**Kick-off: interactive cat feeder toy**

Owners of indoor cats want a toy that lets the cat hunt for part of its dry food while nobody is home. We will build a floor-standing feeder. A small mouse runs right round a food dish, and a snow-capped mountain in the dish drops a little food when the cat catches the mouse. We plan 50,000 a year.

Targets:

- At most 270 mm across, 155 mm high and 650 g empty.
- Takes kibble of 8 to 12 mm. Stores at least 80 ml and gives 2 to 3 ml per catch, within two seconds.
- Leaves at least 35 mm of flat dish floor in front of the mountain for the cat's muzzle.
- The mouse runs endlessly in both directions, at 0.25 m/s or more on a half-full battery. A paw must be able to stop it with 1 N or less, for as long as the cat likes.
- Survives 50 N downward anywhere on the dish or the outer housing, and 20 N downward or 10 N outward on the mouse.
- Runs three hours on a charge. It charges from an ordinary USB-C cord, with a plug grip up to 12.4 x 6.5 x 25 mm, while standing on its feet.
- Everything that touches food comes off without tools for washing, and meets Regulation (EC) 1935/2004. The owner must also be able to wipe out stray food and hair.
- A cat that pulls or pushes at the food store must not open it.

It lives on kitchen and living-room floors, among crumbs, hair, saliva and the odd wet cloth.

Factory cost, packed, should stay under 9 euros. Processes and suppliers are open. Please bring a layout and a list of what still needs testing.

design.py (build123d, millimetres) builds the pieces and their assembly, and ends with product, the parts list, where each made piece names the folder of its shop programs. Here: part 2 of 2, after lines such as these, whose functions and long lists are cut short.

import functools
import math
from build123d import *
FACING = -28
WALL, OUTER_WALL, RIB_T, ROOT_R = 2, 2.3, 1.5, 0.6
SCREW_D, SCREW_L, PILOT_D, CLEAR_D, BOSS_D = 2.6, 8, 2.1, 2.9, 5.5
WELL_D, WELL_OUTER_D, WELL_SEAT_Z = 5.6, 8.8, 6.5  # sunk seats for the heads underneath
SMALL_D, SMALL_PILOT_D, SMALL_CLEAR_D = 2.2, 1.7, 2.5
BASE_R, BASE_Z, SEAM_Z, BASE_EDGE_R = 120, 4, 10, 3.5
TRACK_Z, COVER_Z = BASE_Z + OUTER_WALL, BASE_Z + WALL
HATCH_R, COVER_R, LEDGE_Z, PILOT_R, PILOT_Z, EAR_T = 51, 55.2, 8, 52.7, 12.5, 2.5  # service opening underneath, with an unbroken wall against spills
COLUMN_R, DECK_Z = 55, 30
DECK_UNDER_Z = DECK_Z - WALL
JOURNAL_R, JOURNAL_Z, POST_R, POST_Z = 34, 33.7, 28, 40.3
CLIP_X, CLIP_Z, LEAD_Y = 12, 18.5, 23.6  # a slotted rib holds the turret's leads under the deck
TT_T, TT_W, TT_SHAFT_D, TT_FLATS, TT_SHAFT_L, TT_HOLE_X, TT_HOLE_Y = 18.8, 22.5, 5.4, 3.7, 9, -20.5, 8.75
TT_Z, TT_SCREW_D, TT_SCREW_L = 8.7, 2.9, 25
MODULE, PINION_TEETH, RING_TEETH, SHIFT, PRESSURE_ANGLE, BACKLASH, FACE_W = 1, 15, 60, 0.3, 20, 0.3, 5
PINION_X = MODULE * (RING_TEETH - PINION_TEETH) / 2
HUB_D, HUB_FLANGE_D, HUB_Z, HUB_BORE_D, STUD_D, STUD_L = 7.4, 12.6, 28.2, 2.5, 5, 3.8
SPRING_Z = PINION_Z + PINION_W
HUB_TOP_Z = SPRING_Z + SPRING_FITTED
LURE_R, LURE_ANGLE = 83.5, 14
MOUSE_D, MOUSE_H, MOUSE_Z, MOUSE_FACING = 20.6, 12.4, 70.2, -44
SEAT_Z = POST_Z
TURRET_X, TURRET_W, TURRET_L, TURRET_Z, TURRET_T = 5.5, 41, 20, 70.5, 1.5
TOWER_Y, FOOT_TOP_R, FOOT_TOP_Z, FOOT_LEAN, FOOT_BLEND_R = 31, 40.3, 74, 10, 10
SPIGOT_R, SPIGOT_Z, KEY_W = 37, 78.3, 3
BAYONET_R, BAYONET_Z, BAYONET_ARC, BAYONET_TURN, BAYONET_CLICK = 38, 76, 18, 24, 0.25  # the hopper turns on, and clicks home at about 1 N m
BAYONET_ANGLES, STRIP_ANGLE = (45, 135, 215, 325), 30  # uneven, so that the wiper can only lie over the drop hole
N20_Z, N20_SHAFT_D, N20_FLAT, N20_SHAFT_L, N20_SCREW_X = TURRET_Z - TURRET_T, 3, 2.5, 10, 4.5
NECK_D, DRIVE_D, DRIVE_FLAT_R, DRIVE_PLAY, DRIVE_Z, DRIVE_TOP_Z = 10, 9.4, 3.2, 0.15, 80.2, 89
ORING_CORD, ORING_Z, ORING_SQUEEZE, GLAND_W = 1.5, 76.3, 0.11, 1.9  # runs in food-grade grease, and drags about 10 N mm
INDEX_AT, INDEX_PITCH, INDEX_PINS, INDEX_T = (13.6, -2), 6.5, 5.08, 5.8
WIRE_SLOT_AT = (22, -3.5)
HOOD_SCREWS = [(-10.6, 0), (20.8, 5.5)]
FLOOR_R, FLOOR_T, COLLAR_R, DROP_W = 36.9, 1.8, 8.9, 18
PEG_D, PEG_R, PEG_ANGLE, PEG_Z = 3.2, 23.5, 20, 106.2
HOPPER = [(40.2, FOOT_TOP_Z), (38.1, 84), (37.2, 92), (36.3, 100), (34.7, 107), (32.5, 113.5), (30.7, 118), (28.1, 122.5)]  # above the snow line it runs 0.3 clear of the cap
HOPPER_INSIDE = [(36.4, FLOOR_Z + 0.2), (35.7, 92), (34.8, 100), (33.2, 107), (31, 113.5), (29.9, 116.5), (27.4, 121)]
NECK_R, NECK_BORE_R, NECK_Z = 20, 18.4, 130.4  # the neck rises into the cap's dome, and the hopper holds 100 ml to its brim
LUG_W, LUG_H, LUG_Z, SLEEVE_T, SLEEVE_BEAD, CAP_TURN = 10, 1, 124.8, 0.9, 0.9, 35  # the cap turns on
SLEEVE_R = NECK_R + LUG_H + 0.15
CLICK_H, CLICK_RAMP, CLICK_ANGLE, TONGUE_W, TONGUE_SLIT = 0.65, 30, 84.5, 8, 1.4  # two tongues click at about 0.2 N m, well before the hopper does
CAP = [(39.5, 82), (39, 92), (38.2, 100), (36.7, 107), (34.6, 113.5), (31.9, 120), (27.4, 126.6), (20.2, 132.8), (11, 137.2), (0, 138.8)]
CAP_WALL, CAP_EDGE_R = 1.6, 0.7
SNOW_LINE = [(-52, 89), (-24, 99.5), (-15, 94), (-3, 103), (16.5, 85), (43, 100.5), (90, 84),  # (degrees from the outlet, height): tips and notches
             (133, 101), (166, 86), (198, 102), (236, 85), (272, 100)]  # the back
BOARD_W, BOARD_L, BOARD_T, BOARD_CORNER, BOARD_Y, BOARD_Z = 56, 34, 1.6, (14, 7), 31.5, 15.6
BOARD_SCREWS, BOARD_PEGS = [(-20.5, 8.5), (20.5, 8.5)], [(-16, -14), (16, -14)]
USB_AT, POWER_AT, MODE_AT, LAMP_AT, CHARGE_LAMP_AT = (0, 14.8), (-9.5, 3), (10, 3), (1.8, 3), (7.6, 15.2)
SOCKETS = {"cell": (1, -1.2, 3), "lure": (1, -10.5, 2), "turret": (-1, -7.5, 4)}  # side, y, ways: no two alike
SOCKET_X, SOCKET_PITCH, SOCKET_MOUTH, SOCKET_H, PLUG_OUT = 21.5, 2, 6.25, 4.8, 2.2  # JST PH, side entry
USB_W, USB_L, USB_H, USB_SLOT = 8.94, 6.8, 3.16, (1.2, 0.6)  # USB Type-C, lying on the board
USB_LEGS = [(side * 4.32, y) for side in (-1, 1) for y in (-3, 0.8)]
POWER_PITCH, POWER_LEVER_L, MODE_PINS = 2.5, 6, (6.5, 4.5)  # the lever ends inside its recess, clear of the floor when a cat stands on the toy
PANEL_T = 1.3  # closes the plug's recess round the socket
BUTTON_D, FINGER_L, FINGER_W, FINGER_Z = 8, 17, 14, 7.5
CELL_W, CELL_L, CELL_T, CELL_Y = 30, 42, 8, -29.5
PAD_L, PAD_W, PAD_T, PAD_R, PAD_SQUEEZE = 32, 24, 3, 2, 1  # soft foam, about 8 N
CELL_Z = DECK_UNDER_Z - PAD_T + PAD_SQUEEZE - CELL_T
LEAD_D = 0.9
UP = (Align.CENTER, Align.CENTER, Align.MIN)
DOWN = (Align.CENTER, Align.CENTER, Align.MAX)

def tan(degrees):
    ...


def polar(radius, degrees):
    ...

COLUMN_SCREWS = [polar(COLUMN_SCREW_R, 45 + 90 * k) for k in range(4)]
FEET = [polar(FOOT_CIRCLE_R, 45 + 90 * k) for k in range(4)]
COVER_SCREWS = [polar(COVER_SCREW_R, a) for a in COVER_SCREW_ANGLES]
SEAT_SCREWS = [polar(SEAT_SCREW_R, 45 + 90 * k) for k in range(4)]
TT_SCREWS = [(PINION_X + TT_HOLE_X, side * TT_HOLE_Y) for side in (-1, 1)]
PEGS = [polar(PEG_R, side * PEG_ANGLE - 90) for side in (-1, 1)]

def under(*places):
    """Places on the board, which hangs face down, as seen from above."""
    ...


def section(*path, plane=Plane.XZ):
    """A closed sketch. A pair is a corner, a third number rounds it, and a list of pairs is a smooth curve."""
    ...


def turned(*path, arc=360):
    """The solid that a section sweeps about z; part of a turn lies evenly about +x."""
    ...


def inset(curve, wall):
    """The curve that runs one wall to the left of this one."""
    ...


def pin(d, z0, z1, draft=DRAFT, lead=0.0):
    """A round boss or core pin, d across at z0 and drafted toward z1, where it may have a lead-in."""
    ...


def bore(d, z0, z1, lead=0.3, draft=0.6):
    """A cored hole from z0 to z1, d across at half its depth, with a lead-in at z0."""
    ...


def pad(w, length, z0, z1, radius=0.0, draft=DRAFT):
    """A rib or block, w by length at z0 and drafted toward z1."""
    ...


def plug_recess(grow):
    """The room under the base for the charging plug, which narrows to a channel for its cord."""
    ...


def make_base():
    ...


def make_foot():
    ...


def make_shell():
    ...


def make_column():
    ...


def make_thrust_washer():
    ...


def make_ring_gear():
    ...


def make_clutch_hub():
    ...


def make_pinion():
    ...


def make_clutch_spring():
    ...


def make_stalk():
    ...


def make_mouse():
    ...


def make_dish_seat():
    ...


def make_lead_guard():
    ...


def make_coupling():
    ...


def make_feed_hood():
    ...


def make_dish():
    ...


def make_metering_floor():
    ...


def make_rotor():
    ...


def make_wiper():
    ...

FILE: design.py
def click(tip_r, root_r, z0, z1):
    """An upright ridge on +x with two ramps, over which a bayonet clicks."""
    half = 0.15 + abs(tip_r - root_r) / tan(CLICK_RAMP)
    with BuildPart() as ridge:
        extrude(section((tip_r, -0.15), (tip_r, 0.15), (root_r, half), (root_r, -half), plane=Plane.XY.offset(z0)), amount=z1 - z0, dir=(0, 0, 1))
    return ridge.part


def make_hopper():
    top_z, lip_z, shoulder_z = HOPPER[-1][1], HOPPER_INSIDE[-1][1], HOPPER_INSIDE[0][1]
    bead_r, groove_r = SPIGOT_R + 0.2, BAYONET_R + 0.15
    ramp_z = lambda r: BAYONET_Z - 0.1 + (r - BAYONET_R) * tan(STRIP_ANGLE)
    gap = BAYONET_R * math.radians(BAYONET_ARC / 2) + 0.8
    with BuildPart() as hopper:
        # the bayonet's bead, with a gap and a lead-in for each lug of the dish
        revolve(section((bead_r + 0.5, FOOT_TOP_Z), (groove_r + 0.4, FOOT_TOP_Z), (groove_r + 0.4, ramp_z(groove_r + 0.4)), (bead_r, ramp_z(bead_r)), (bead_r, FOOT_TOP_Z + 0.5)), Axis.Z)
        for a in BAYONET_ANGLES:
            face = Plane.YZ.rotated((0, 0, a - BAYONET_TURN)).offset(SPIGOT_R - 2)
            extrude(section((-gap, FOOT_TOP_Z - 1), (gap, FOOT_TOP_Z - 1), (gap, BAYONET_Z - 0.8), (gap + 2, BAYONET_Z + 0.4), (-gap, BAYONET_Z + 0.4), plane=face), amount=6, dir=face.z_dir, mode=Mode.SUBTRACT)
        revolve(section(HOPPER, (NECK_R, top_z), (NECK_R - 0.07, NECK_Z - 0.3), (NECK_R - 0.35, NECK_Z),  # the neck
                        (NECK_BORE_R, NECK_Z), (NECK_BORE_R + 0.1, lip_z), HOPPER_INSIDE[::-1], (FLOOR_R + 0.3, shoulder_z),  # traps the metering floor
                        (groove_r, BAYONET_Z + 1), (groove_r + 0.05, FOOT_TOP_Z)), Axis.Z)
        # ribs end the turn both ways, and each lug passes a click
        rib = Pos(bead_r + 0.75, 0) * pad(1.4, 2, shoulder_z + 0.2, FOOT_TOP_Z + 1)
        with Locations(*[Rot(0, 0, a + end) for a in BAYONET_ANGLES for end in (BAYONET_ARC / 2 + 1.7, -BAYONET_TURN - BAYONET_ARC / 2 - 2.8)]):
            add(rib)
        with Locations(*[Rot(0, 0, a - BAYONET_ARC / 2 - 1.3) for a in BAYONET_ANGLES]):
            add(click(BAYONET_R - BAYONET_CLICK, groove_r + 0.4, FOOT_TOP_Z + 1, shoulder_z - 1))
        # two lugs on the neck hold the cap, and two clicks keep it turned
        lug = turned((NECK_R - 0.3, LUG_Z), (NECK_R + LUG_H, LUG_Z), (NECK_R + LUG_H, LUG_Z + 0.7), (NECK_R - 0.3, NECK_Z - 0.1), arc=90)
        ends = section((-LUG_W / 2 + 1.2, LUG_Z), (LUG_W / 2 - 1.2, LUG_Z), (LUG_W / 2, LUG_Z + 0.5), (LUG_W / 2, NECK_Z), (-LUG_W / 2, NECK_Z), (-LUG_W / 2, LUG_Z + 0.5), plane=Plane.YZ)
        with PolarLocations(0, 2):
            add(lug & extrude(ends, amount=2 * NECK_R, both=True, mode=Mode.PRIVATE))
        with PolarLocations(0, 2, 90):
            add(click(NECK_R + CLICK_H, NECK_R - 0.3, top_z, LUG_Z))
        # two pegs carry the wiper
        with Locations(*PEGS):
            add(pin(PEG_D + 0.2, lip_z, PEG_Z + 0.5, 0.5, 0.5))
    return hopper.part


def below_snow_line(inner_r, outer_r):
    """All that lies under the cap's wavy edge, between two radii."""
    line = []
    for (a0, z0), (a1, z1) in zip(SNOW_LINE, SNOW_LINE[1:] + [(SNOW_LINE[0][0] + 360, SNOW_LINE[0][1])]):
        rise = (0, 0.14, 0.43, 0.72, 0.93) if z1 > z0 else (0, 0.07, 0.28, 0.57, 0.86)  # pointed tips, round notches
        line += [(a0 + (a1 - a0) * k / len(rise), z0 + (z1 - z0) * share) for k, share in enumerate(rise)]
    turns = [a for a, _ in line] + [line[0][0] + 360]
    rails = [Edge.make_spline([Vector(*polar(r, a - 90), z) for a, z in line], periodic=True, parameters=turns) for r in (inner_r, outer_r)]
    return Solid.extrude(Face.make_surface_from_curves(*rails), Vector(0, 0, -40))


def cap_sleeve():
    """The sleeve that seats the cap on the hopper: two beads turn under the neck's lugs up to a rib, and two tongues spring over its clicks."""
    r, seat_z, top = SLEEVE_R, HOPPER[-1][1], HOPPER[-1][1] + 14
    ramp_z = lambda at: LUG_Z - 0.1 + (at - NECK_R - LUG_H) * tan(STRIP_ANGLE)
    bead = [(r + 0.3, seat_z + 0.2), (r - SLEEVE_BEAD, seat_z + 0.9), (r - SLEEVE_BEAD, ramp_z(r - SLEEVE_BEAD)), (r + 0.3, ramp_z(r + 0.3))]
    with BuildPart() as sleeve:
        revolve(section((r, seat_z), (r + SLEEVE_T - 0.1, seat_z), (r + SLEEVE_T + 0.05, top), (r - 0.15, top)), Axis.Z)
        with PolarLocations(0, 2):
            add(turned(*bead, arc=CAP_TURN))
            add(Pos(r - 0.75, LUG_W / 2 + 1) * pad(1.2, 1.8, top, seat_z + 1.2, draft=0.5))
        with PolarLocations(0, 2, CLICK_ANGLE):
            add(turned(*bead, arc=4))
            for side in (-1, 1):
                add(Pos(r, side * (TONGUE_W + TONGUE_SLIT) / 2) * pad(6, TONGUE_SLIT, seat_z, top, draft=0.6), mode=Mode.SUBTRACT)
        add(turned((0, CAP[0][1]), inset(CAP, CAP_WALL / 2)), mode=Mode.INTERSECT)
    return sleeve.part


def make_snow_cap():
    inside = [(HOPPER[1][0] + 0.3, CAP[0][1])] + inset(CAP, CAP_WALL)[1:]
    with BuildPart() as cap:
        revolve(section(CAP, inside[::-1]), Axis.Z)
        skin = cap.faces().sort_by(SortBy.AREA)[-1]
        add(below_snow_line(30, 45), mode=Mode.SUBTRACT)
        fillet([e for e in cap.edges(Select.NEW) if skin.distance_to(e @ 0.4) < 0.01 and abs((e @ 0.4).Y) > 0.01], CAP_EDGE_R)
        add(cap_sleeve())
    return cap.part


# ---- Underside ----

def make_bottom_cover():
    panel_y, face_z = BOARD_Y + BOARD_L / 2 + 0.2 + PANEL_T / 2, BOARD_Z - BOARD_T
    with BuildPart() as cover:
        revolve(section((0, BASE_Z), (COVER_R, BASE_Z), (COVER_R - 0.05, COVER_Z - 0.4), (COVER_R - 0.45, COVER_Z), (0, COVER_Z)), Axis.Z)
        add(Pos(0, -COVER_R - 0.3) * pin(4.5, BASE_Z, COVER_Z), mode=Mode.SUBTRACT)
        with Locations(*COVER_SCREWS):
            add(pin(WELL_OUTER_D, COVER_Z, LEDGE_Z))
            add(pin(WELL_D, BASE_Z, WELL_SEAT_Z), mode=Mode.SUBTRACT)
            add(bore(CLEAR_D, WELL_SEAT_Z, LEDGE_Z, 0.2), mode=Mode.SUBTRACT)
        with Locations(*under(POWER_AT)):  # finger recess round the main switch
            add(pad(FINGER_L + 2, FINGER_W + 2, COVER_Z, FINGER_Z + 1.6, 6, 20))
            add(pad(FINGER_L, FINGER_W, BASE_Z, FINGER_Z, 5.5, 20), mode=Mode.SUBTRACT)
            add(pad(5, 2.5, FINGER_Z + 1.6, FINGER_Z, 0.4), mode=Mode.SUBTRACT)
        add(Pos(under(MODE_AT)[0]) * bore(BUTTON_D + 0.4, COVER_Z, BASE_Z), mode=Mode.SUBTRACT)
        add(Pos(under(LAMP_AT)[0]) * pin(2, BASE_Z, COVER_Z), mode=Mode.SUBTRACT)
        # the panel at the end of the plug's recess, notched for the socket and the charge lamp
        add(plug_recess(-0.2) & Pos(0, panel_y) * pad(2 * COVER_R, PANEL_T, COVER_Z, DECK_UNDER_Z, draft=0.5))
        add(Pos(0, panel_y) * pad(USB_W + 0.8, 3 * PANEL_T, BOARD_Z + 2, face_z - USB_H - 0.25), mode=Mode.SUBTRACT)
        add(Pos(-CHARGE_LAMP_AT[0], panel_y) * pad(2.2, 3 * PANEL_T, BOARD_Z + 2, face_z - 2), mode=Mode.SUBTRACT)
        with Locations((0, -17), (0, 17)):  # stiffening ribs
            add(pad(72, 1.3, COVER_Z, COVER_Z + 2))
        with Locations(*[(2, CELL_Y + y) for y in (-8, 0, 8)]):  # three ribs hold the cell against its pad
            add(pad(28, RIB_T, COVER_Z, CELL_Z, draft=0.5))
    return cover.part


def make_button_cap():
    r = BUTTON_D / 2
    with BuildPart() as cap:
        revolve(section((0, BASE_Z - 0.6), (r, BASE_Z - 0.6, 1), (r, COVER_Z), (r + 1.5, COVER_Z), (r + 1.5, COVER_Z + 0.9), (r - 1, COVER_Z + 0.9),
                        (r - 1.4, COVER_Z + 0.5), (0, COVER_Z + 0.5)), Axis.Z)  # lies 0.5 clear of the switch
    return cap.part


def make_cell_pad():
    with BuildPart() as tape:
        with BuildSketch():
            RectangleRounded(PAD_L, PAD_W, PAD_R)
        extrude(amount=PAD_T)
    return tape.part


def socket_place(name):
    """A socket on the board's face, with its mouth toward the edge."""
    side, y, _ = SOCKETS[name]
    return Pos(side * SOCKET_X, y, BOARD_T) * Rot(0, 0, 0 if side > 0 else 180)


def socket_pins(ways):
    return [(0, SOCKET_PITCH * (k - (ways - 1) / 2)) for k in range(ways)]


def board_outline():
    w, h, (corner_w, corner_h) = BOARD_W / 2, BOARD_L / 2, BOARD_CORNER
    return [(-w, -h), (w, -h), (w, h - corner_h - 2), (w - corner_w + 6, h - 2.5), (w - corner_w, h), (corner_w - w, h), (corner_w - w - 6, h - 2.5), (-w, h - corner_h - 2)]


def make_board():
    with BuildPart() as board:
        with BuildSketch():
            Polygon(*board_outline(), align=None)
            with Locations(*BOARD_SCREWS):
                Circle(2.7 / 2, mode=Mode.SUBTRACT)
            with Locations(*BOARD_PEGS):
                Circle(2.2 / 2, mode=Mode.SUBTRACT)
            for name, (_, _, ways) in SOCKETS.items():
                with Locations(*[(socket_place(name) * Pos(at)).position - Vector(0, 0, BOARD_T) for at in socket_pins(ways)]):
                    Circle(0.75 / 2, mode=Mode.SUBTRACT)
            with Locations(USB_AT):
                with Locations(*USB_LEGS):
                    SlotOverall(*USB_SLOT, rotation=90, mode=Mode.SUBTRACT)
            with Locations(POWER_AT):
                with GridLocations(POWER_PITCH, 0, 3, 1):
                    Circle(0.9 / 2, mode=Mode.SUBTRACT)
            with Locations(MODE_AT):
                with GridLocations(*MODE_PINS, 2, 2):
                    Circle(1.1 / 2, mode=Mode.SUBTRACT)
        extrude(amount=BOARD_T)
    return board.part


# ---- Bought parts ----

def make_lure_gearbox():
    with BuildPart() as box:
        with Locations((-7.5, 0, 0)):
            Box(37.6, TT_W, TT_T, align=UP)
        fillet(box.edges().filter_by(Axis.Z).group_by(Axis.X)[-1], 5)
        fillet(box.edges().filter_by(Axis.Z).group_by(Axis.X)[0], 1.5)
        chamfer(box.faces().sort_by(Axis.Z)[-1].edges() + box.faces().sort_by(Axis.Z)[0].edges(), 0.5)
        with Locations((11.3, 0, TT_T / 2)):
            Box(6, 5.4, 3)  # front lug
        with Locations((14.3, 0, TT_T / 2)):
            Cylinder(2.7, 3)
            Cylinder(1.5, 4, mode=Mode.SUBTRACT)
        with Locations((0, 0, TT_T)):
            Cylinder(4.5, 0.8)  # ring round the shaft
        with Locations((-11, 0, -1)):
            Cylinder(2, 2)  # locating peg
        with Locations((-16, TT_W / 2 - 0.1, TT_T / 2), (-16, 0.1 - TT_W / 2, TT_T / 2)):
            Box(2, 1.8, 3)  # hooks for the strap
        with Locations((TT_HOLE_X, TT_HOLE_Y, 0), (TT_HOLE_X, -TT_HOLE_Y, 0)):
            Cylinder(1.5, 3 * TT_T, mode=Mode.SUBTRACT)
        Cylinder(TT_SHAFT_D / 2 + 0.1, 3 * TT_T, mode=Mode.SUBTRACT)
    return box.part


def make_lure_motor():
    with BuildPart() as motor:
        with BuildSketch(Plane.YZ.offset(-26.3)):
            Circle(10.1)
            Rectangle(21, 15.1, mode=Mode.INTERSECT)
        extrude(amount=-23.7)
        with BuildSketch(Plane.YZ.offset(-50)):
            Circle(5)  # rear bearing
        extrude(amount=-1)
        with Locations((-48, 0, 8.2), (-48, 0, -8.2)):
            Box(0.4, 2.2, 2)  # solder tabs
    return motor.part


def make_lure_motor_strap():
    with BuildPart() as strap:
        with Locations((-33.5, 0, TT_T / 2)):
            Box(39, TT_W + 1.8, 5.4)
        with Locations((-22, 0, TT_T / 2)):
            Box(60, TT_W + 0.2, 6, mode=Mode.SUBTRACT)
        with Locations((-16, 0, TT_T / 2)):
            Box(2.4, TT_W + 4, 3.4, mode=Mode.SUBTRACT)  # windows that catch the hooks
    return strap.part


def make_lure_motor_shaft():
    with BuildPart() as shaft:
        with BuildSketch():
            Circle(TT_SHAFT_D / 2)
            Rectangle(TT_FLATS, TT_SHAFT_D, mode=Mode.INTERSECT)
        extrude(amount=TT_T + TT_SHAFT_L)
        with Locations((0, 0, TT_T / 2)):
            Cylinder(TT_SHAFT_D / 2, TT_T - 1)  # round in its bearings
        with Locations((0, 0, TT_T + TT_SHAFT_L)):
            Cylinder(0.9, 14, mode=Mode.SUBTRACT)
    return shaft.part


def make_feed_motor():
    with BuildPart() as motor:
        Box(12, 10, 1.5, align=DOWN)  # front plate
        with Locations((0, 0, -8)):
            Box(12, 10, 1, align=DOWN)
        with Locations((4.9, -3.9, -0.5), (-4.9, 3.9, -0.5)):
            Cylinder(1, 8, align=DOWN)  # posts between the plates
        with Locations((-1.8, -1.8, -8.2)):
            Cylinder(2.9, 3.2, align=UP)  # a middle gear
        Cylinder(2, 0.8, align=UP)
        Cylinder(N20_SHAFT_D / 2 + 0.03, 4, mode=Mode.SUBTRACT)
        with Locations((-N20_SCREW_X, 0, 0), (N20_SCREW_X, 0, 0)):
            Cylinder(0.8, 4, mode=Mode.SUBTRACT)
        with BuildSketch(Plane.XY.offset(-9)):
            Circle(6)
            Rectangle(13, 10, mode=Mode.INTERSECT)
        extrude(amount=-15)
        with Locations((0, 0, -24)):
            Cylinder(2.5, 1, align=DOWN)  # rear bearing
        with Locations((-4, 0, -24), (4, 0, -24)):
            Box(0.4, 1.8, 3, align=DOWN)  # terminals
    return motor.part


def make_feed_motor_shaft():
    with BuildPart() as shaft:
        with Locations((0, 0, -4.5)):
            Cylinder(N20_SHAFT_D / 2, N20_SHAFT_L + 4.5, align=UP)
        with Locations((0, N20_FLAT, 1)):
            Box(N20_SHAFT_D, N20_SHAFT_D, N20_SHAFT_L, align=UP, mode=Mode.SUBTRACT)
        with BuildSketch(Plane.XY.offset(-4.5)):
            Circle(3.3)
            with PolarLocations(3.5, 22):
                Rectangle(0.9, 0.5)  # teeth of the last gear
        extrude(amount=2.8)
    return shaft.part


INDEX_HINGE = (-5.4, 5.3, INDEX_T / 2)


def make_index_switch():
    with BuildPart() as case:
        with Locations((0, 1.75, 0)):
            Box(12.8, 6.5, INDEX_T, align=UP)
        chamfer(case.edges().filter_by(Axis.Z), 0.4)
        with GridLocations(INDEX_PITCH, 0, 2, 1):
            Cylinder(1, INDEX_T, align=UP, mode=Mode.SUBTRACT)
        with Locations((-1.5, 3.6, INDEX_T / 2)):
            Box(2.5, 2.8, 1.7, mode=Mode.SUBTRACT)  # the plunger's guide
        with Locations(INDEX_HINGE):
            Cylinder(0.65, 3.4, mode=Mode.SUBTRACT)
    return case.part


def make_index_terminals():
    with BuildPart() as tabs:
        with Locations(*[(x, -3.25, INDEX_T / 2) for x in (-INDEX_PINS, 0, INDEX_PINS)]):
            Box(0.5, 3.5, 1.2)
    return tabs.part


def make_index_lever():
    with BuildPart() as lever:
        with Locations(Location(INDEX_HINGE, (0, 0, 11.3))):
            Cylinder(0.6, 3.2)
            with Locations((5.4, 0, 0)):
                Box(10.8, 0.3, 3.2)
        with Locations(Location((-1.5, 4.95, INDEX_T / 2), (90, 0, 0))):
            Cylinder(0.8, 2.1)  # the plunger, which follows the lever
    return lever.part


def make_power_switch():
    with BuildPart() as body:
        Box(8.5, 3.7, 3.5, align=UP)
        with Locations((0, 0, 3.5)):
            Box(4.2, 1.7, 2, mode=Mode.SUBTRACT)
        with GridLocations(POWER_PITCH, 0, 3, 1):
            Box(0.6, 0.4, 3.2, align=DOWN)
    return body.part


def make_power_lever():
    with BuildPart() as lever:
        with Locations((-1, 0, 2.55)):
            Box(2, 1.5, POWER_LEVER_L + 0.95, align=UP)
    return lever.part


def make_mode_switch():
    with BuildPart() as body:
        Box(6, 6, 3.5, align=UP)
        with Locations((0, 0, 3.5)):
            Cylinder(1.85, 2.6, mode=Mode.SUBTRACT)
        with Locations((0, 0, 1.3)):
            with GridLocations(*MODE_PINS, 2, 2):
                Box(0.6, 0.7, 4.8, align=DOWN)
    return body.part


def make_mode_button():
    with BuildPart() as button:
        with Locations((0, 0, 2.7)):
            Cylinder(1.75, 4.3, align=UP)
    return button.part


def make_usb_socket():
    mouth = Plane((0, USB_L / 2, USB_H / 2), x_dir=(1, 0, 0), z_dir=(0, -1, 0))
    with BuildPart() as socket:  # USB Type-C receptacle, with its mouth toward +y
        with BuildSketch(mouth):
            SlotOverall(USB_W, USB_H)
        extrude(amount=USB_L)
        with BuildSketch(mouth):
            SlotOverall(8.34, 2.56)
            Rectangle(6.69, 0.7, mode=Mode.SUBTRACT)
        extrude(amount=6.2, mode=Mode.SUBTRACT)
        with Locations(*[(x, y, USB_H / 2) for x, y in USB_LEGS]):
            Box(0.26, 0.8, USB_H / 2 + 1, align=DOWN)  # the shell's legs
        with Locations((0, -USB_L / 2 + 0.4, 0)):
            Box(6.2, 1.2, 0.2, align=UP)  # solder tails
    return socket.part


def make_socket(ways):
    width = SOCKET_PITCH * ways + 1.9
    with BuildPart() as socket:
        with Locations((SOCKET_MOUTH - 3.8, 0, 0)):
            Box(7.6, width, SOCKET_H, align=UP)
        with Locations((SOCKET_MOUTH - 2.3, 0, 0.6)):
            Box(4.6, width - 1.1, SOCKET_H - 1.2, align=UP, mode=Mode.SUBTRACT)
            Box(4.6, 1.2, SOCKET_H, align=UP, mode=Mode.SUBTRACT)  # keyway
        with Locations(*socket_pins(ways)):
            Box(0.5, 0.5, 3.4, align=DOWN)
    return socket.part


def make_plug(ways):
    width = SOCKET_PITCH * ways + 1.8
    with BuildPart() as plug:
        with Locations((SOCKET_MOUTH - 2.3, 0, 0.65)):
            Box(4.6, width - 1.1, SOCKET_H - 1.3, align=UP)
            Box(4.6, 1, SOCKET_H - 0.8, align=UP)  # key
        with Locations((SOCKET_MOUTH + PLUG_OUT / 2, 0, 0.15)):
            Box(PLUG_OUT, width, SOCKET_H - 0.3, align=UP)
    return plug.part


def make_cell():
    with BuildPart() as cell:
        with Locations((2, 0, 0)):
            Box(CELL_L - 4, CELL_W, CELL_T, align=UP)
        fillet(cell.edges().filter_by(Axis.X), 0.3 * CELL_T)
        with Locations((2 - CELL_L / 2, 0, CELL_T / 2)):
            Box(4, CELL_W - 1.5, 0.8 * CELL_T)  # the protection board, under tape
    return cell.part


def make_screw(d, length, tapping=True):
    head_r, head_h = (0.945 * d, 0.83 * d) if tapping else (d, 0.81 * d)
    tip = [(0.1 * d, -length), (d / 2, 0.8 * d - length)] if tapping else [(0.38 * d, -length), (d / 2, 0.12 * d - length)]
    with BuildPart() as screw:
        revolve(section((0, -length), *tip, (d / 2, 0), (head_r, 0), (head_r, 0.55 * head_h), (0.66 * head_r, head_h), (0, head_h)), Axis.Z)
        with Locations((0, 0, head_h)):  # cross recess
            Box(1.1 * head_r, 0.2 * d, 0.6 * head_h, align=DOWN, mode=Mode.SUBTRACT)
            Box(0.2 * d, 1.1 * head_r, 0.6 * head_h, align=DOWN, mode=Mode.SUBTRACT)
    return screw.part


def make_spring_washer():
    r, sheet, rise = STUD_D / 2 - 0.04, 0.2, 1.1
    with BuildPart() as washer:  # push-on washer, 11.5 across: its dished teeth bite into the stud
        revolve(section((r + 1.2, 0), (5.75, 0), (5.75, sheet), (r + 1.3, sheet), (r, rise + sheet), (r, rise - 0.1)), Axis.Z)
        with PolarLocations(r, 6):
            Box(1.6, 0.7, 4, mode=Mode.SUBTRACT)
    return washer.part


def make_shaft_seal():
    with BuildPart() as seal:
        Torus((NECK_D + ORING_CORD) / 2, ORING_CORD / 2)
    return seal.part


if __name__ == "__main__":
    toy = Rot(0, 0, FACING)
    flip = Rot(0, 180, 0)
    tower = toy * Pos(0, TOWER_Y)
    arm = toy * Rot(0, 0, LURE_ANGLE)
    pinion = toy * Pos(PINION_X, 0) * Rot(0, 0, LURE_ANGLE * RING_TEETH / PINION_TEETH)
    lure_motor = toy * Pos(PINION_X, 0, TT_Z)
    index = tower * Pos(*INDEX_AT, TURRET_Z) * Rot(0, 0, 90)
    board = toy * Pos(0, BOARD_Y, BOARD_Z) * flip
    foot, screw, hood_screw = make_foot(), make_screw(SCREW_D, SCREW_L), make_screw(SMALL_D, 6.5)
    motor_screw, feed_screw = make_screw(TT_SCREW_D, TT_SCREW_L), make_screw(1.6, 3, tapping=False)

    assembly = Compound(children=[
        toy * make_base(),  # Base-1
        *[toy * Pos(at) * foot for at in FEET],  # Foot
        toy * make_shell(),  # Shell-1
        toy * make_column(),  # Column-1
        *[toy * Pos(*at, WELL_SEAT_Z) * flip * screw for at in COLUMN_SCREWS],  # Column screw
        lure_motor * make_lure_gearbox(),  # Lure gearbox-1
        lure_motor * Pos(0, 0, TT_T / 2) * make_lure_motor(),  # Lure motor-1
        lure_motor * make_lure_motor_strap(),  # Lure motor strap-1
        pinion * Pos(0, 0, TT_Z) * make_lure_motor_shaft(),  # Lure motor shaft-1
        *[toy * Pos(*at, TT_Z) * flip * motor_screw for at in TT_SCREWS],  # Lure motor screw
        pinion * make_clutch_hub(),  # Clutch hub-1
        pinion * make_pinion(),  # Pinion-1
        pinion * Pos(0, 0, SPRING_Z) * make_clutch_spring(),  # Clutch spring-1
        pinion * Pos(0, 0, HUB_TOP_Z) * make_spring_washer(),  # Spring washer-1
        toy * Pos(0, 0, DECK_Z) * make_thrust_washer(),  # Thrust washer-1
        arm * make_ring_gear(),  # Ring gear arm-1
        arm * Pos(LURE_R, 0) * make_stalk(),  # Stalk-1
        arm * Pos(LURE_R, 0, MOUSE_Z) * Rot(0, 0, MOUSE_FACING) * make_mouse(),  # Mouse-1
        toy * make_dish_seat(),  # Dish seat-1
        *[toy * Pos(*at, SEAT_Z + WALL) * screw for at in SEAT_SCREWS],  # Seat screw
        tower * Pos(0, 0, N20_Z) * make_feed_motor(),  # Feed motor-1
        tower * Pos(0, 0, N20_Z) * make_feed_motor_shaft(),  # Feed motor shaft-1
        *[tower * Pos(side * N20_SCREW_X, 0, TURRET_Z) * feed_screw for side in (-1, 1)],  # Feed motor screw
        tower * make_coupling(),  # Coupling-1
        index * make_index_switch(),  # Index switch-1
        index * make_index_terminals(),  # Index terminals-1
        index * make_index_lever(),  # Index lever-1
        tower * Pos(0, 0, ORING_Z) * make_shaft_seal(),  # Shaft seal-1
        tower * make_feed_hood(),  # Feed hood-1
        *[tower * Pos(*at, N20_Z) * flip * hood_screw for at in HOOD_SCREWS],  # Hood screw
        toy * make_lead_guard(),  # Lead guard-1
        toy * make_dish(),  # Dish-1
        tower * make_metering_floor(),  # Metering floor-1
        tower * make_rotor(),  # Rotor-1
        tower * Rot(0, 0, -90) * make_wiper(),  # Wiper-1
        tower * make_hopper(),  # Hopper-1
        tower * make_snow_cap(),  # Snow cap-1
        board * make_board(),  # Board-1
        *[board * Pos(*at, BOARD_T) * screw for at in BOARD_SCREWS],  # Board screw
        board * Pos(*USB_AT, BOARD_T) * make_usb_socket(),  # USB socket-1
        board * Pos(*POWER_AT, BOARD_T) * make_power_switch(),  # Power switch-1
        board * Pos(*POWER_AT, BOARD_T) * make_power_lever(),  # Power lever-1
        board * Pos(*MODE_AT, BOARD_T) * make_mode_switch(),  # Mode switch-1
        board * Pos(*MODE_AT, BOARD_T) * make_mode_button(),  # Mode button-1
        board * socket_place("cell") * make_socket(3),  # Cell socket-1
        board * socket_place("cell") * make_plug(3),  # Cell plug-1
        board * socket_place("lure") * make_socket(2),  # Lead socket-1
        board * socket_place("lure") * make_plug(2),  # Lead plug-1
        board * socket_place("turret") * make_socket(4),  # Turret socket-1
        board * socket_place("turret") * make_plug(4),  # Turret plug-1
        toy * Pos(2, CELL_Y, DECK_UNDER_Z - PAD_T) * make_cell_pad(),  # Cell pad-1
        toy * Pos(0, CELL_Y, CELL_Z) * make_cell(),  # Cell-1
        toy * make_bottom_cover(),  # Bottom cover-1
        *[toy * Pos(*at, WELL_SEAT_Z) * flip * screw for at in COVER_SCREWS],  # Cover screw
        toy * Pos(under(MODE_AT)[0]) * make_button_cap(),  # Button cap-1
    ])

    def point(place, *at):
        return [round(v, 3) for v in (place * Pos(*at)).position]

    def way(place, *along):
        return [round(v, 4) for v in (place * Pos(*along)).position - place.position]

    def made(name, material, finish, **more):
        return {name: {"folder": name.lower().replace(" ", "_"), "material": material, "finish": finish, **more}}

    def bought(name, what, material, finish, grams, **more):
        return {name: {"bought": what, "material": material, "finish": finish, "grams": grams, **more}}

    def put(*copies, come=(0, 0, 1), travel=30, place=toy):
        return {"put": list(copies), "from": way(place, *come), "travel": travel}

    def twist_on(copy, angle, travel):
        return {**put(copy, travel=travel), "turn": {"at": point(tower, 0, 0, 0), "axis": [0, 0, 1], "angle": angle}}

    def all_of(piece, count):
        return [f"{piece}-{k + 1}" for k in range(count)]

    def lead(colour, *points):
        """One core, through (x, y, z, direction) points in the toy's own layout."""
        return {"d": LEAD_D, "finish": f"{colour} plastic", "through": [["frame", point(toy, *p[:3]), way(toy, *p[3])] for p in points]}

    def at_plug(name, core):
        """Where a core enters its plug."""
        side, _, ways = SOCKETS[name]
        x, y, z = (toy.inverse() * board * socket_place(name) * Pos(SOCKET_MOUTH + PLUG_OUT, socket_pins(ways)[core][1], SOCKET_H / 2)).position
        return x, y, z, (side, 0, 0)

    PX, NX, PY, NY, PZ, NZ = (1, 0, 0), (-1, 0, 0), (0, 1, 0), (0, -1, 0), (0, 0, 1), (0, 0, -1)

    def to_plug(name, core, x_turn, z_run):
        """Over the board's back and round its edge into a plug."""
        x, y, z, inward = at_plug(name, core)
        return [(math.copysign(BOARD_W / 2 + PLUG_OUT, x), y, z_run, (-inward[0], 0, 0)), (math.copysign(x_turn, x), y, (z + z_run) / 2, NZ), (x, y, z, inward)]

    def down_chimney(core):
        """Through the lead guard's notch, down the chimney, through the clip and into the turret's plug."""
        x, z_run = core - 1.5, CLIP_Z + 1.5 + core
        return [(x, LEAD_Y, SEAT_Z - 0.5, NZ), (x, LEAD_Y, DECK_UNDER_Z - 1, NZ), (x + DECK_UNDER_Z - 1 - z_run, LEAD_Y, z_run, PX), (CLIP_X + 2, LEAD_Y, z_run, PX),
                *to_plug("turret", core, 34.2 + 0.5 * core, z_run)]

    white, grey = "#f4f5f8 plastic", "#a3a39e plastic"
    tt, n20 = "TT gear motor 1:48, 3-6 V, 250 rpm at 6 V, shaft on one side", "micro metal gear motor N20, 3 V, 15 rpm"
    microswitch, slide = "subminiature microswitch with lever, 13 x 6, 3 A, PCB", f"slide switch SPDT, 8.5 x 3.7, 2 mm travel, lever {POWER_LEVER_L}"
    tact, case_screw = "tactile switch 6 x 6 x 7, through-hole, 1.6 N", {"bought": f"TAPPING {SCREW_D}x{SCREW_L}"}
    tab_x, tab_z = PINION_X - 48.2, TT_Z + TT_T / 2
    pin_x, pin_y, pin_z = INDEX_AT[0] + 5, TOWER_Y + INDEX_AT[1], TURRET_Z + INDEX_T / 2

    product = {
        "name": "Interactive cat feeder toy",
        "yearly": 50000,
        "pieces": {
            **made("Base", "PP", grey), **made("Foot", "silicone", "#b9b9b6 rubber"), **made("Shell", "PP", white), **made("Column", "ABS", grey),
            **made("Clutch hub", "acetal (POM)", "black plastic"), **made("Pinion", "PA6", "#efe9d6 plastic"), **made("Clutch spring", "stainless steel 304", "stainless steel"),
            **made("Thrust washer", "PET", "white plastic"), **made("Ring gear arm", "acetal (POM)", "#6f7072 plastic"),
            **made("Stalk", "PA6-GF30", "#b4b8b8 plastic"), **made("Mouse", "silicone", "#86dcd0 rubber"),
            **made("Dish seat", "ABS", grey), **made("Coupling", "acetal (POM)", "white plastic"), **made("Feed hood", "ABS", grey), **made("Lead guard", "ABS", grey),
            **made("Dish", "PP", white), **made("Metering floor", "PP", white), **made("Rotor", "PP", white), **made("Wiper", "silicone", "#86dcd0 rubber"),
            **made("Hopper", "PP", "#d9d9de plastic"), **made("Snow cap", "PP", white),
            **made("Board", "FR4", "green"), **made("Cell pad", "foam", "black foam"), **made("Bottom cover", "ABS", grey),
            **made("Button cap", "silicone", "#86dcd0 rubber"),
            **bought("Lure gearbox", tt, "abs", "yellow plastic", 11), **bought("Lure motor", tt, "zinc steel", "zinc steel", 17),
            **bought("Lure motor strap", tt, "pc", "clear", 0.4, flexible=True), **bought("Lure motor shaft", tt, "nylon", "white plastic", 0.8),
            **bought("Feed motor", n20, "steel", "zinc steel", 8.5,
                     threads=[{"male": False, "d": 1.6, "pitch": 0.35, "from": [x, 0, 0], "to": [x, 0, -1.5]} for x in (-N20_SCREW_X, N20_SCREW_X)]),
            **bought("Feed motor shaft", n20, "steel", "steel", 1.5),
            **bought("Index switch", microswitch, "pbt", "black plastic", 0.5), **bought("Index lever", microswitch, "stainless steel 301", "stainless steel", 0.1),
            **bought("Index terminals", microswitch, "brass", "silver-plated", 0.07),
            **bought("Power switch", slide, "zinc steel", "zinc steel", 0.24), **bought("Power lever", slide, "pom", "black plastic", 0.04),
            **bought("Mode switch", tact, "pa6", "black plastic", 0.25), **bought("Mode button", tact, "pom", "grey plastic", 0.06),
            **bought("USB socket", "USB-C receptacle, right angle, 6 contacts, 5 V 3 A", "stainless steel", "stainless steel", 0.7),
            **bought("Cell socket", "JST PH socket S3B-PH-K, 3 ways, 2 A", "pa6", "white plastic", 0.2), **bought("Cell plug", "JST PH plug PHR-3, 3 ways, 2 A", "pa6", "white plastic", 0.15),
            **bought("Lead socket", "JST PH socket S2B-PH-K, 2 ways, 2 A", "pa6", "white plastic", 0.15), **bought("Lead plug", "JST PH plug PHR-2, 2 ways, 2 A", "pa6", "white plastic", 0.1),
            **bought("Turret socket", "JST PH socket S4B-PH-K, 4 ways, 2 A", "pa6", "white plastic", 0.25), **bought("Turret plug", "JST PH plug PHR-4, 4 ways, 2 A", "pa6", "white plastic", 0.2),
            **bought("Cell", "lithium pouch cell 803040, 3.7 V, 1 Ah, with protection board and 10k thermistor", "cell in aluminium foil", "aluminium", 19.3),
            **bought("Spring washer", "push-on retaining washer for a 5 mm shaft, 11.5 x 1.3", "spring steel", "zinc steel", 0.14),
            "Shaft seal": {"bought": f"ORING {NECK_D}x{ORING_CORD}", "material": "rubber NBR", "finish": "black rubber"},
            "Column screw": case_screw, "Seat screw": case_screw, "Board screw": case_screw, "Cover screw": case_screw,
            "Lure motor screw": {"bought": f"TAPPING {TT_SCREW_D}x{TT_SCREW_L}"},
            "Hood screw": {"bought": f"TAPPING {SMALL_D}x6.5"}, "Feed motor screw": {"bought": "ISO7045 M1.6x3"},  # the M1.6 screws come with a locking patch
        },
        "bodies": {
            "frame": ["Base-1"],
            "arm": ["Ring gear arm-1", "Stalk-1", "Mouse-1"],
            "pinion": ["Lure motor shaft-1", "Clutch hub-1", "Pinion-1", "Clutch spring-1", "Spring washer-1"],  # the pinion slips on its hub when the mouse is held
            "rotor": ["Feed motor shaft-1", "Coupling-1", "Rotor-1"],
            "index lever": ["Index lever-1"],
            "power lever": ["Power lever-1"],
            "mode button": ["Mode button-1", "Button cap-1"],  # the cap has 0.5 of free travel before it meets the button
        },
        "joins": [
            ["Shell-1", "Base-1", "snap"], *[[name, "Base-1", "snap"] for name in all_of("Foot", 4)],
            ["Stalk-1", "Ring gear arm-1", "snap"], ["Mouse-1", "Stalk-1", "overmould"],
            # the shell peels off by hand for cleaning, so its catches are ramped; the dish also has two hooks under the food store, which only a hand can pinch free;
            # hopper and cap are bayonets that click, and no pull frees them
            ["Dish-1", "Dish seat-1", "snap"], ["Hopper-1", "Dish-1", "snap"], ["Snow cap-1", "Hopper-1", "snap"], ["Wiper-1", "Hopper-1", "press"],
            ["Cell pad-1", "Column-1", "glue"], ["Lead guard-1", "Dish seat-1", "press"], ["Spring washer-1", "Clutch hub-1", "press"], ["Clutch hub-1", "Lure motor shaft-1", "press"],
            *[[name, "Board-1", "solder"] for name in ["USB socket-1", "Power switch-1", "Mode switch-1", "Cell socket-1", "Lead socket-1", "Turret socket-1"]],
            *[[f"{name} plug-1", f"{name} socket-1", "press"] for name in ("Cell", "Lead", "Turret")],  # the plugs hold by their contacts and friction bumps
        ],
        "joints": [
            {"name": "lure", "type": "hinge", "on": "frame", "moves": "arm", "at": [0, 0, JOURNAL_Z - 2], "axis": [0, 0, 1]},
            {"name": "lure pinion", "type": "hinge", "on": "frame", "moves": "pinion", "at": point(lure_motor, 0, 0, TT_T / 2), "axis": [0, 0, 1]},
            {"name": "feed", "type": "hinge", "on": "frame", "moves": "rotor", "at": point(tower, 0, 0, N20_Z), "axis": [0, 0, 1]},
            {"name": "index", "type": "hinge", "on": "frame", "moves": "index lever", "at": point(index, *INDEX_HINGE), "axis": [0, 0, -1], "range": [-1.2, 9.5]},
            {"name": "power", "type": "slide", "on": "frame", "moves": "power lever", "at": point(board, *POWER_AT, BOARD_T + 3), "axis": way(board, 1, 0, 0), "range": [0, 2],
             "holds_by": ["Power lever-1", "Power switch-1"]},
            {"name": "mode", "type": "slide", "on": "frame", "moves": "mode button", "at": point(board, *MODE_AT, BOARD_T + 3), "axis": [0, 0, 1], "range": [0, 0.25], "holds_by": "hand"},  # its own dome springs it back
        ],
        "couples": [{"follows": "lure pinion", "drive": "lure", "ratio": RING_TEETH / PINION_TEETH, "between": ["Pinion-1", "Ring gear arm-1"]}],
        # A lobe presses the lever from 7.6 to 5.8 above the switch's holes: through its switching height, 6.4, and its whole overtravel. The lever's leaf takes up the scatter.
        # The controller times both edges of the lobe, and parks the rotor 60 degrees past their middle, with the drop hole shut.
        "followers": [{"joint": "index", "between": ["Index lever-1", "Coupling-1"], "toward": -1}],
        "springs": [{"copy": "Clutch spring-1", "from": ["pinion", point(pinion, 0, 0, SPRING_Z)], "to": ["pinion", point(pinion, 0, 0, HUB_TOP_Z)]}],
        # At 3.7 V the TT motor gives 150 rpm and stalls at 0.048 N m: 37 rpm at the arm, 43 on a full cell, and less by PWM. The clutch limits the arm's peak.
        # It slips steadily, so a held mouse raises the motor's current by 0.25 A for as long as it is held: 55 mV on the shunt, which is the catch.
        # PWM holds the feed motor at 3 V, and the controller reverses it when its current shows the peak.
        "drives": [
            {"joint": "lure", "by": ["Lure gearbox-1", "Lure motor shaft-1"], "rated": 0.04, "peak": 0.06, "speed": 220, "brake": False},
            {"joint": "feed", "by": ["Feed motor-1", "Feed motor shaft-1"], "rated": 0.08, "peak": 0.15, "speed": 90, "brake": False},
        ],
        "tools": [{"on": "Mouse-1", "at": point(arm, LURE_R, 0, MOUSE_Z), "payload_kg": 0.005}],
        # Rails: VBUS, 5 V and 0.26 A from the USB-C socket, feeds the charger. VBAT, 3.7 V and 1.4 A at most, comes through a resettable fuse from the protected cell,
        # whose thermistor the charger reads.
        # VSW is VBAT behind two MOSFETs that the main switch opens: it cuts the controller and both drives.
        # Lure motor: an H-bridge of 4 A MOSFETs, 1.1 A at most, on the red and black pair. Feed motor: a second bridge, 0.3 A, on the yellow and blue pair.
        # Each MOSFET has its own gate pin, so the controller keeps a dead time in every leg.
        # Index switch: a controller input, on the white pair. Both pairs of the turret share one plug and pass the column's chimney, so no lead crosses a joint.
        "cables": [
            *[lead(colour, (-CELL_L / 2, CELL_Y + y, CELL_Z + CELL_T / 2, NX), (x, CELL_Y + 14, 20, PY), (x, 0, 17, PY), (x, at_plug("cell", core)[1] - 8, 17, PY), at_plug("cell", core))
              for colour, core, y, x in (("red", 0, 6, -38.6), ("black", 1, -4.5, -39.8), ("yellow", 2, -6, -41))],
            lead("red", (tab_x, 0, tab_z + 8.4, NX), (-35, 7, 22, PY), (-35.5, at_plug("lure", 1)[1] - 6, 15, PY), at_plug("lure", 1)),
            lead("black", (tab_x, 0, tab_z - 8.4, NX), (-34, 7, 10.5, PY), (-34.2, at_plug("lure", 0)[1] - 4.5, 11.6, PY), at_plug("lure", 0)),
            *[lead(colour, (x, TOWER_Y - 0.9, N20_Z - 25.8, NY), *down_chimney(core)) for colour, core, x in (("yellow", 0, -4), ("blue", 3, 4))],
            *[lead("white", (pin_x, pin_y + dy, pin_z, (0.8, 0, -0.6)), (WIRE_SLOT_AT[0], pin_y + dy, N20_Z, NZ), (WIRE_SLOT_AT[0], pin_y + dy, 62, NZ), (11, LEAD_Y + 0.4, z_turret, NX), *down_chimney(core))
              for core, dy, z_turret in ((2, -INDEX_PINS, 51), (1, 0, 53))],
        ],
        "order": [
            {"group": "board", "steps": [
                {"put": ["Board-1"]},
                put("USB socket-1", "Cell socket-1", "Lead socket-1", "Turret socket-1", come=NZ, travel=10),
                put("Power switch-1", "Power lever-1", come=NZ, travel=10), put("Mode switch-1", "Mode button-1", come=NZ, travel=10)]},
            {"group": "seat", "steps": [
                {"put": ["Dish seat-1"]},
                put("Feed motor-1", "Feed motor shaft-1", come=NZ, travel=50), put(*all_of("Feed motor screw", 2), travel=10),
                put("Coupling-1", travel=15), put("Index switch-1", "Index terminals-1", "Index lever-1", travel=10), put("Shaft seal-1", travel=15),
                put("Feed hood-1", travel=25), put(*all_of("Hood screw", 2), come=NZ, travel=45), put("Lead guard-1", come=NZ, travel=10)]},
            {"group": "clutch", "steps": [{"put": ["Clutch hub-1"]}, put("Pinion-1", travel=20), put("Clutch spring-1", travel=12), put("Spring washer-1", travel=6)]},
            {"group": "cover", "steps": [{"put": ["Bottom cover-1"]}, put("Button cap-1", travel=8)]},
            {"group": "hopper", "steps": [{"put": ["Hopper-1"]}, put("Wiper-1", come=NZ, travel=50)]},
            {"group": "lure", "steps": [{"put": ["Stalk-1"]}, put("Mouse-1", travel=15)]},  # the mouse is moulded round the stalk's head
            {"put": ["Column-1"]},
            put("Lure gearbox-1", "Lure motor-1", "Lure motor strap-1", "Lure motor shaft-1", come=NZ, travel=35), put(*all_of("Lure motor screw", 2), come=NZ),
            put("@clutch", travel=15), put("Cell pad-1", come=NZ),
            put("Thrust washer-1", travel=20), put("Ring gear arm-1", travel=25),
            put("@seat", travel=20), put(*all_of("Seat screw", 4), travel=50),  # the turret's plug drops straight through the chimney into the open bay
            put("@board", come=NZ, travel=15), put(*all_of("Board screw", 2), come=NZ, travel=20),
            put("Lead plug-1", come=NX, travel=5), put("Turret plug-1", come=PX, travel=5),
            put("Base-1", come=NZ, travel=20), put(*all_of("Column screw", 4), come=NZ, travel=15),
            put("Cell-1", come=NZ), put("Cell plug-1", come=NX, travel=5),
            put("@cover", come=NZ, travel=15), put(*all_of("Cover screw", 4), come=NZ, travel=15), put(*all_of("Foot", 4), come=NZ, travel=10),
            put("Shell-1", travel=85), put("Dish-1", travel=45), put("Metering floor-1", travel=20), put("Rotor-1", travel=15),
            twist_on("@hopper", BAYONET_TURN, 35), twist_on("Snow cap-1", CAP_TURN, 50), put("@lure", travel=45),
        ],
        "show": [
            {"move": {"lure": -200}, "seconds": 1.5}, {"move": {"lure": -140}, "seconds": 0.5}, {"move": {"lure": -360}, "seconds": 1.6},
            {"move": {"feed": 240}, "seconds": 2.7, "steady": True},
        ],
        "spec": {
            "size": [2 * BASE_R, 2 * BASE_R, CAP[-1][1]],
            "grams": 550,
            "volts": 3.7, "watts": 1.1, "run_hours": 3,
            "loads": [  # a whole cat on dish or shell, and a paw on the mouse; a side push of 5 N tips or slides the toy
                {"on": "Dish-1", "newtons": 50, "way": [0, 0, -1]}, {"on": "Shell-1", "newtons": 50, "way": [0, 0, -1]},
                {"on": "Mouse-1", "newtons": 20, "way": [0, 0, -1]}, {"on": "Mouse-1", "newtons": 10, "way": way(arm, 1, 0, 0)}],
        },
    }
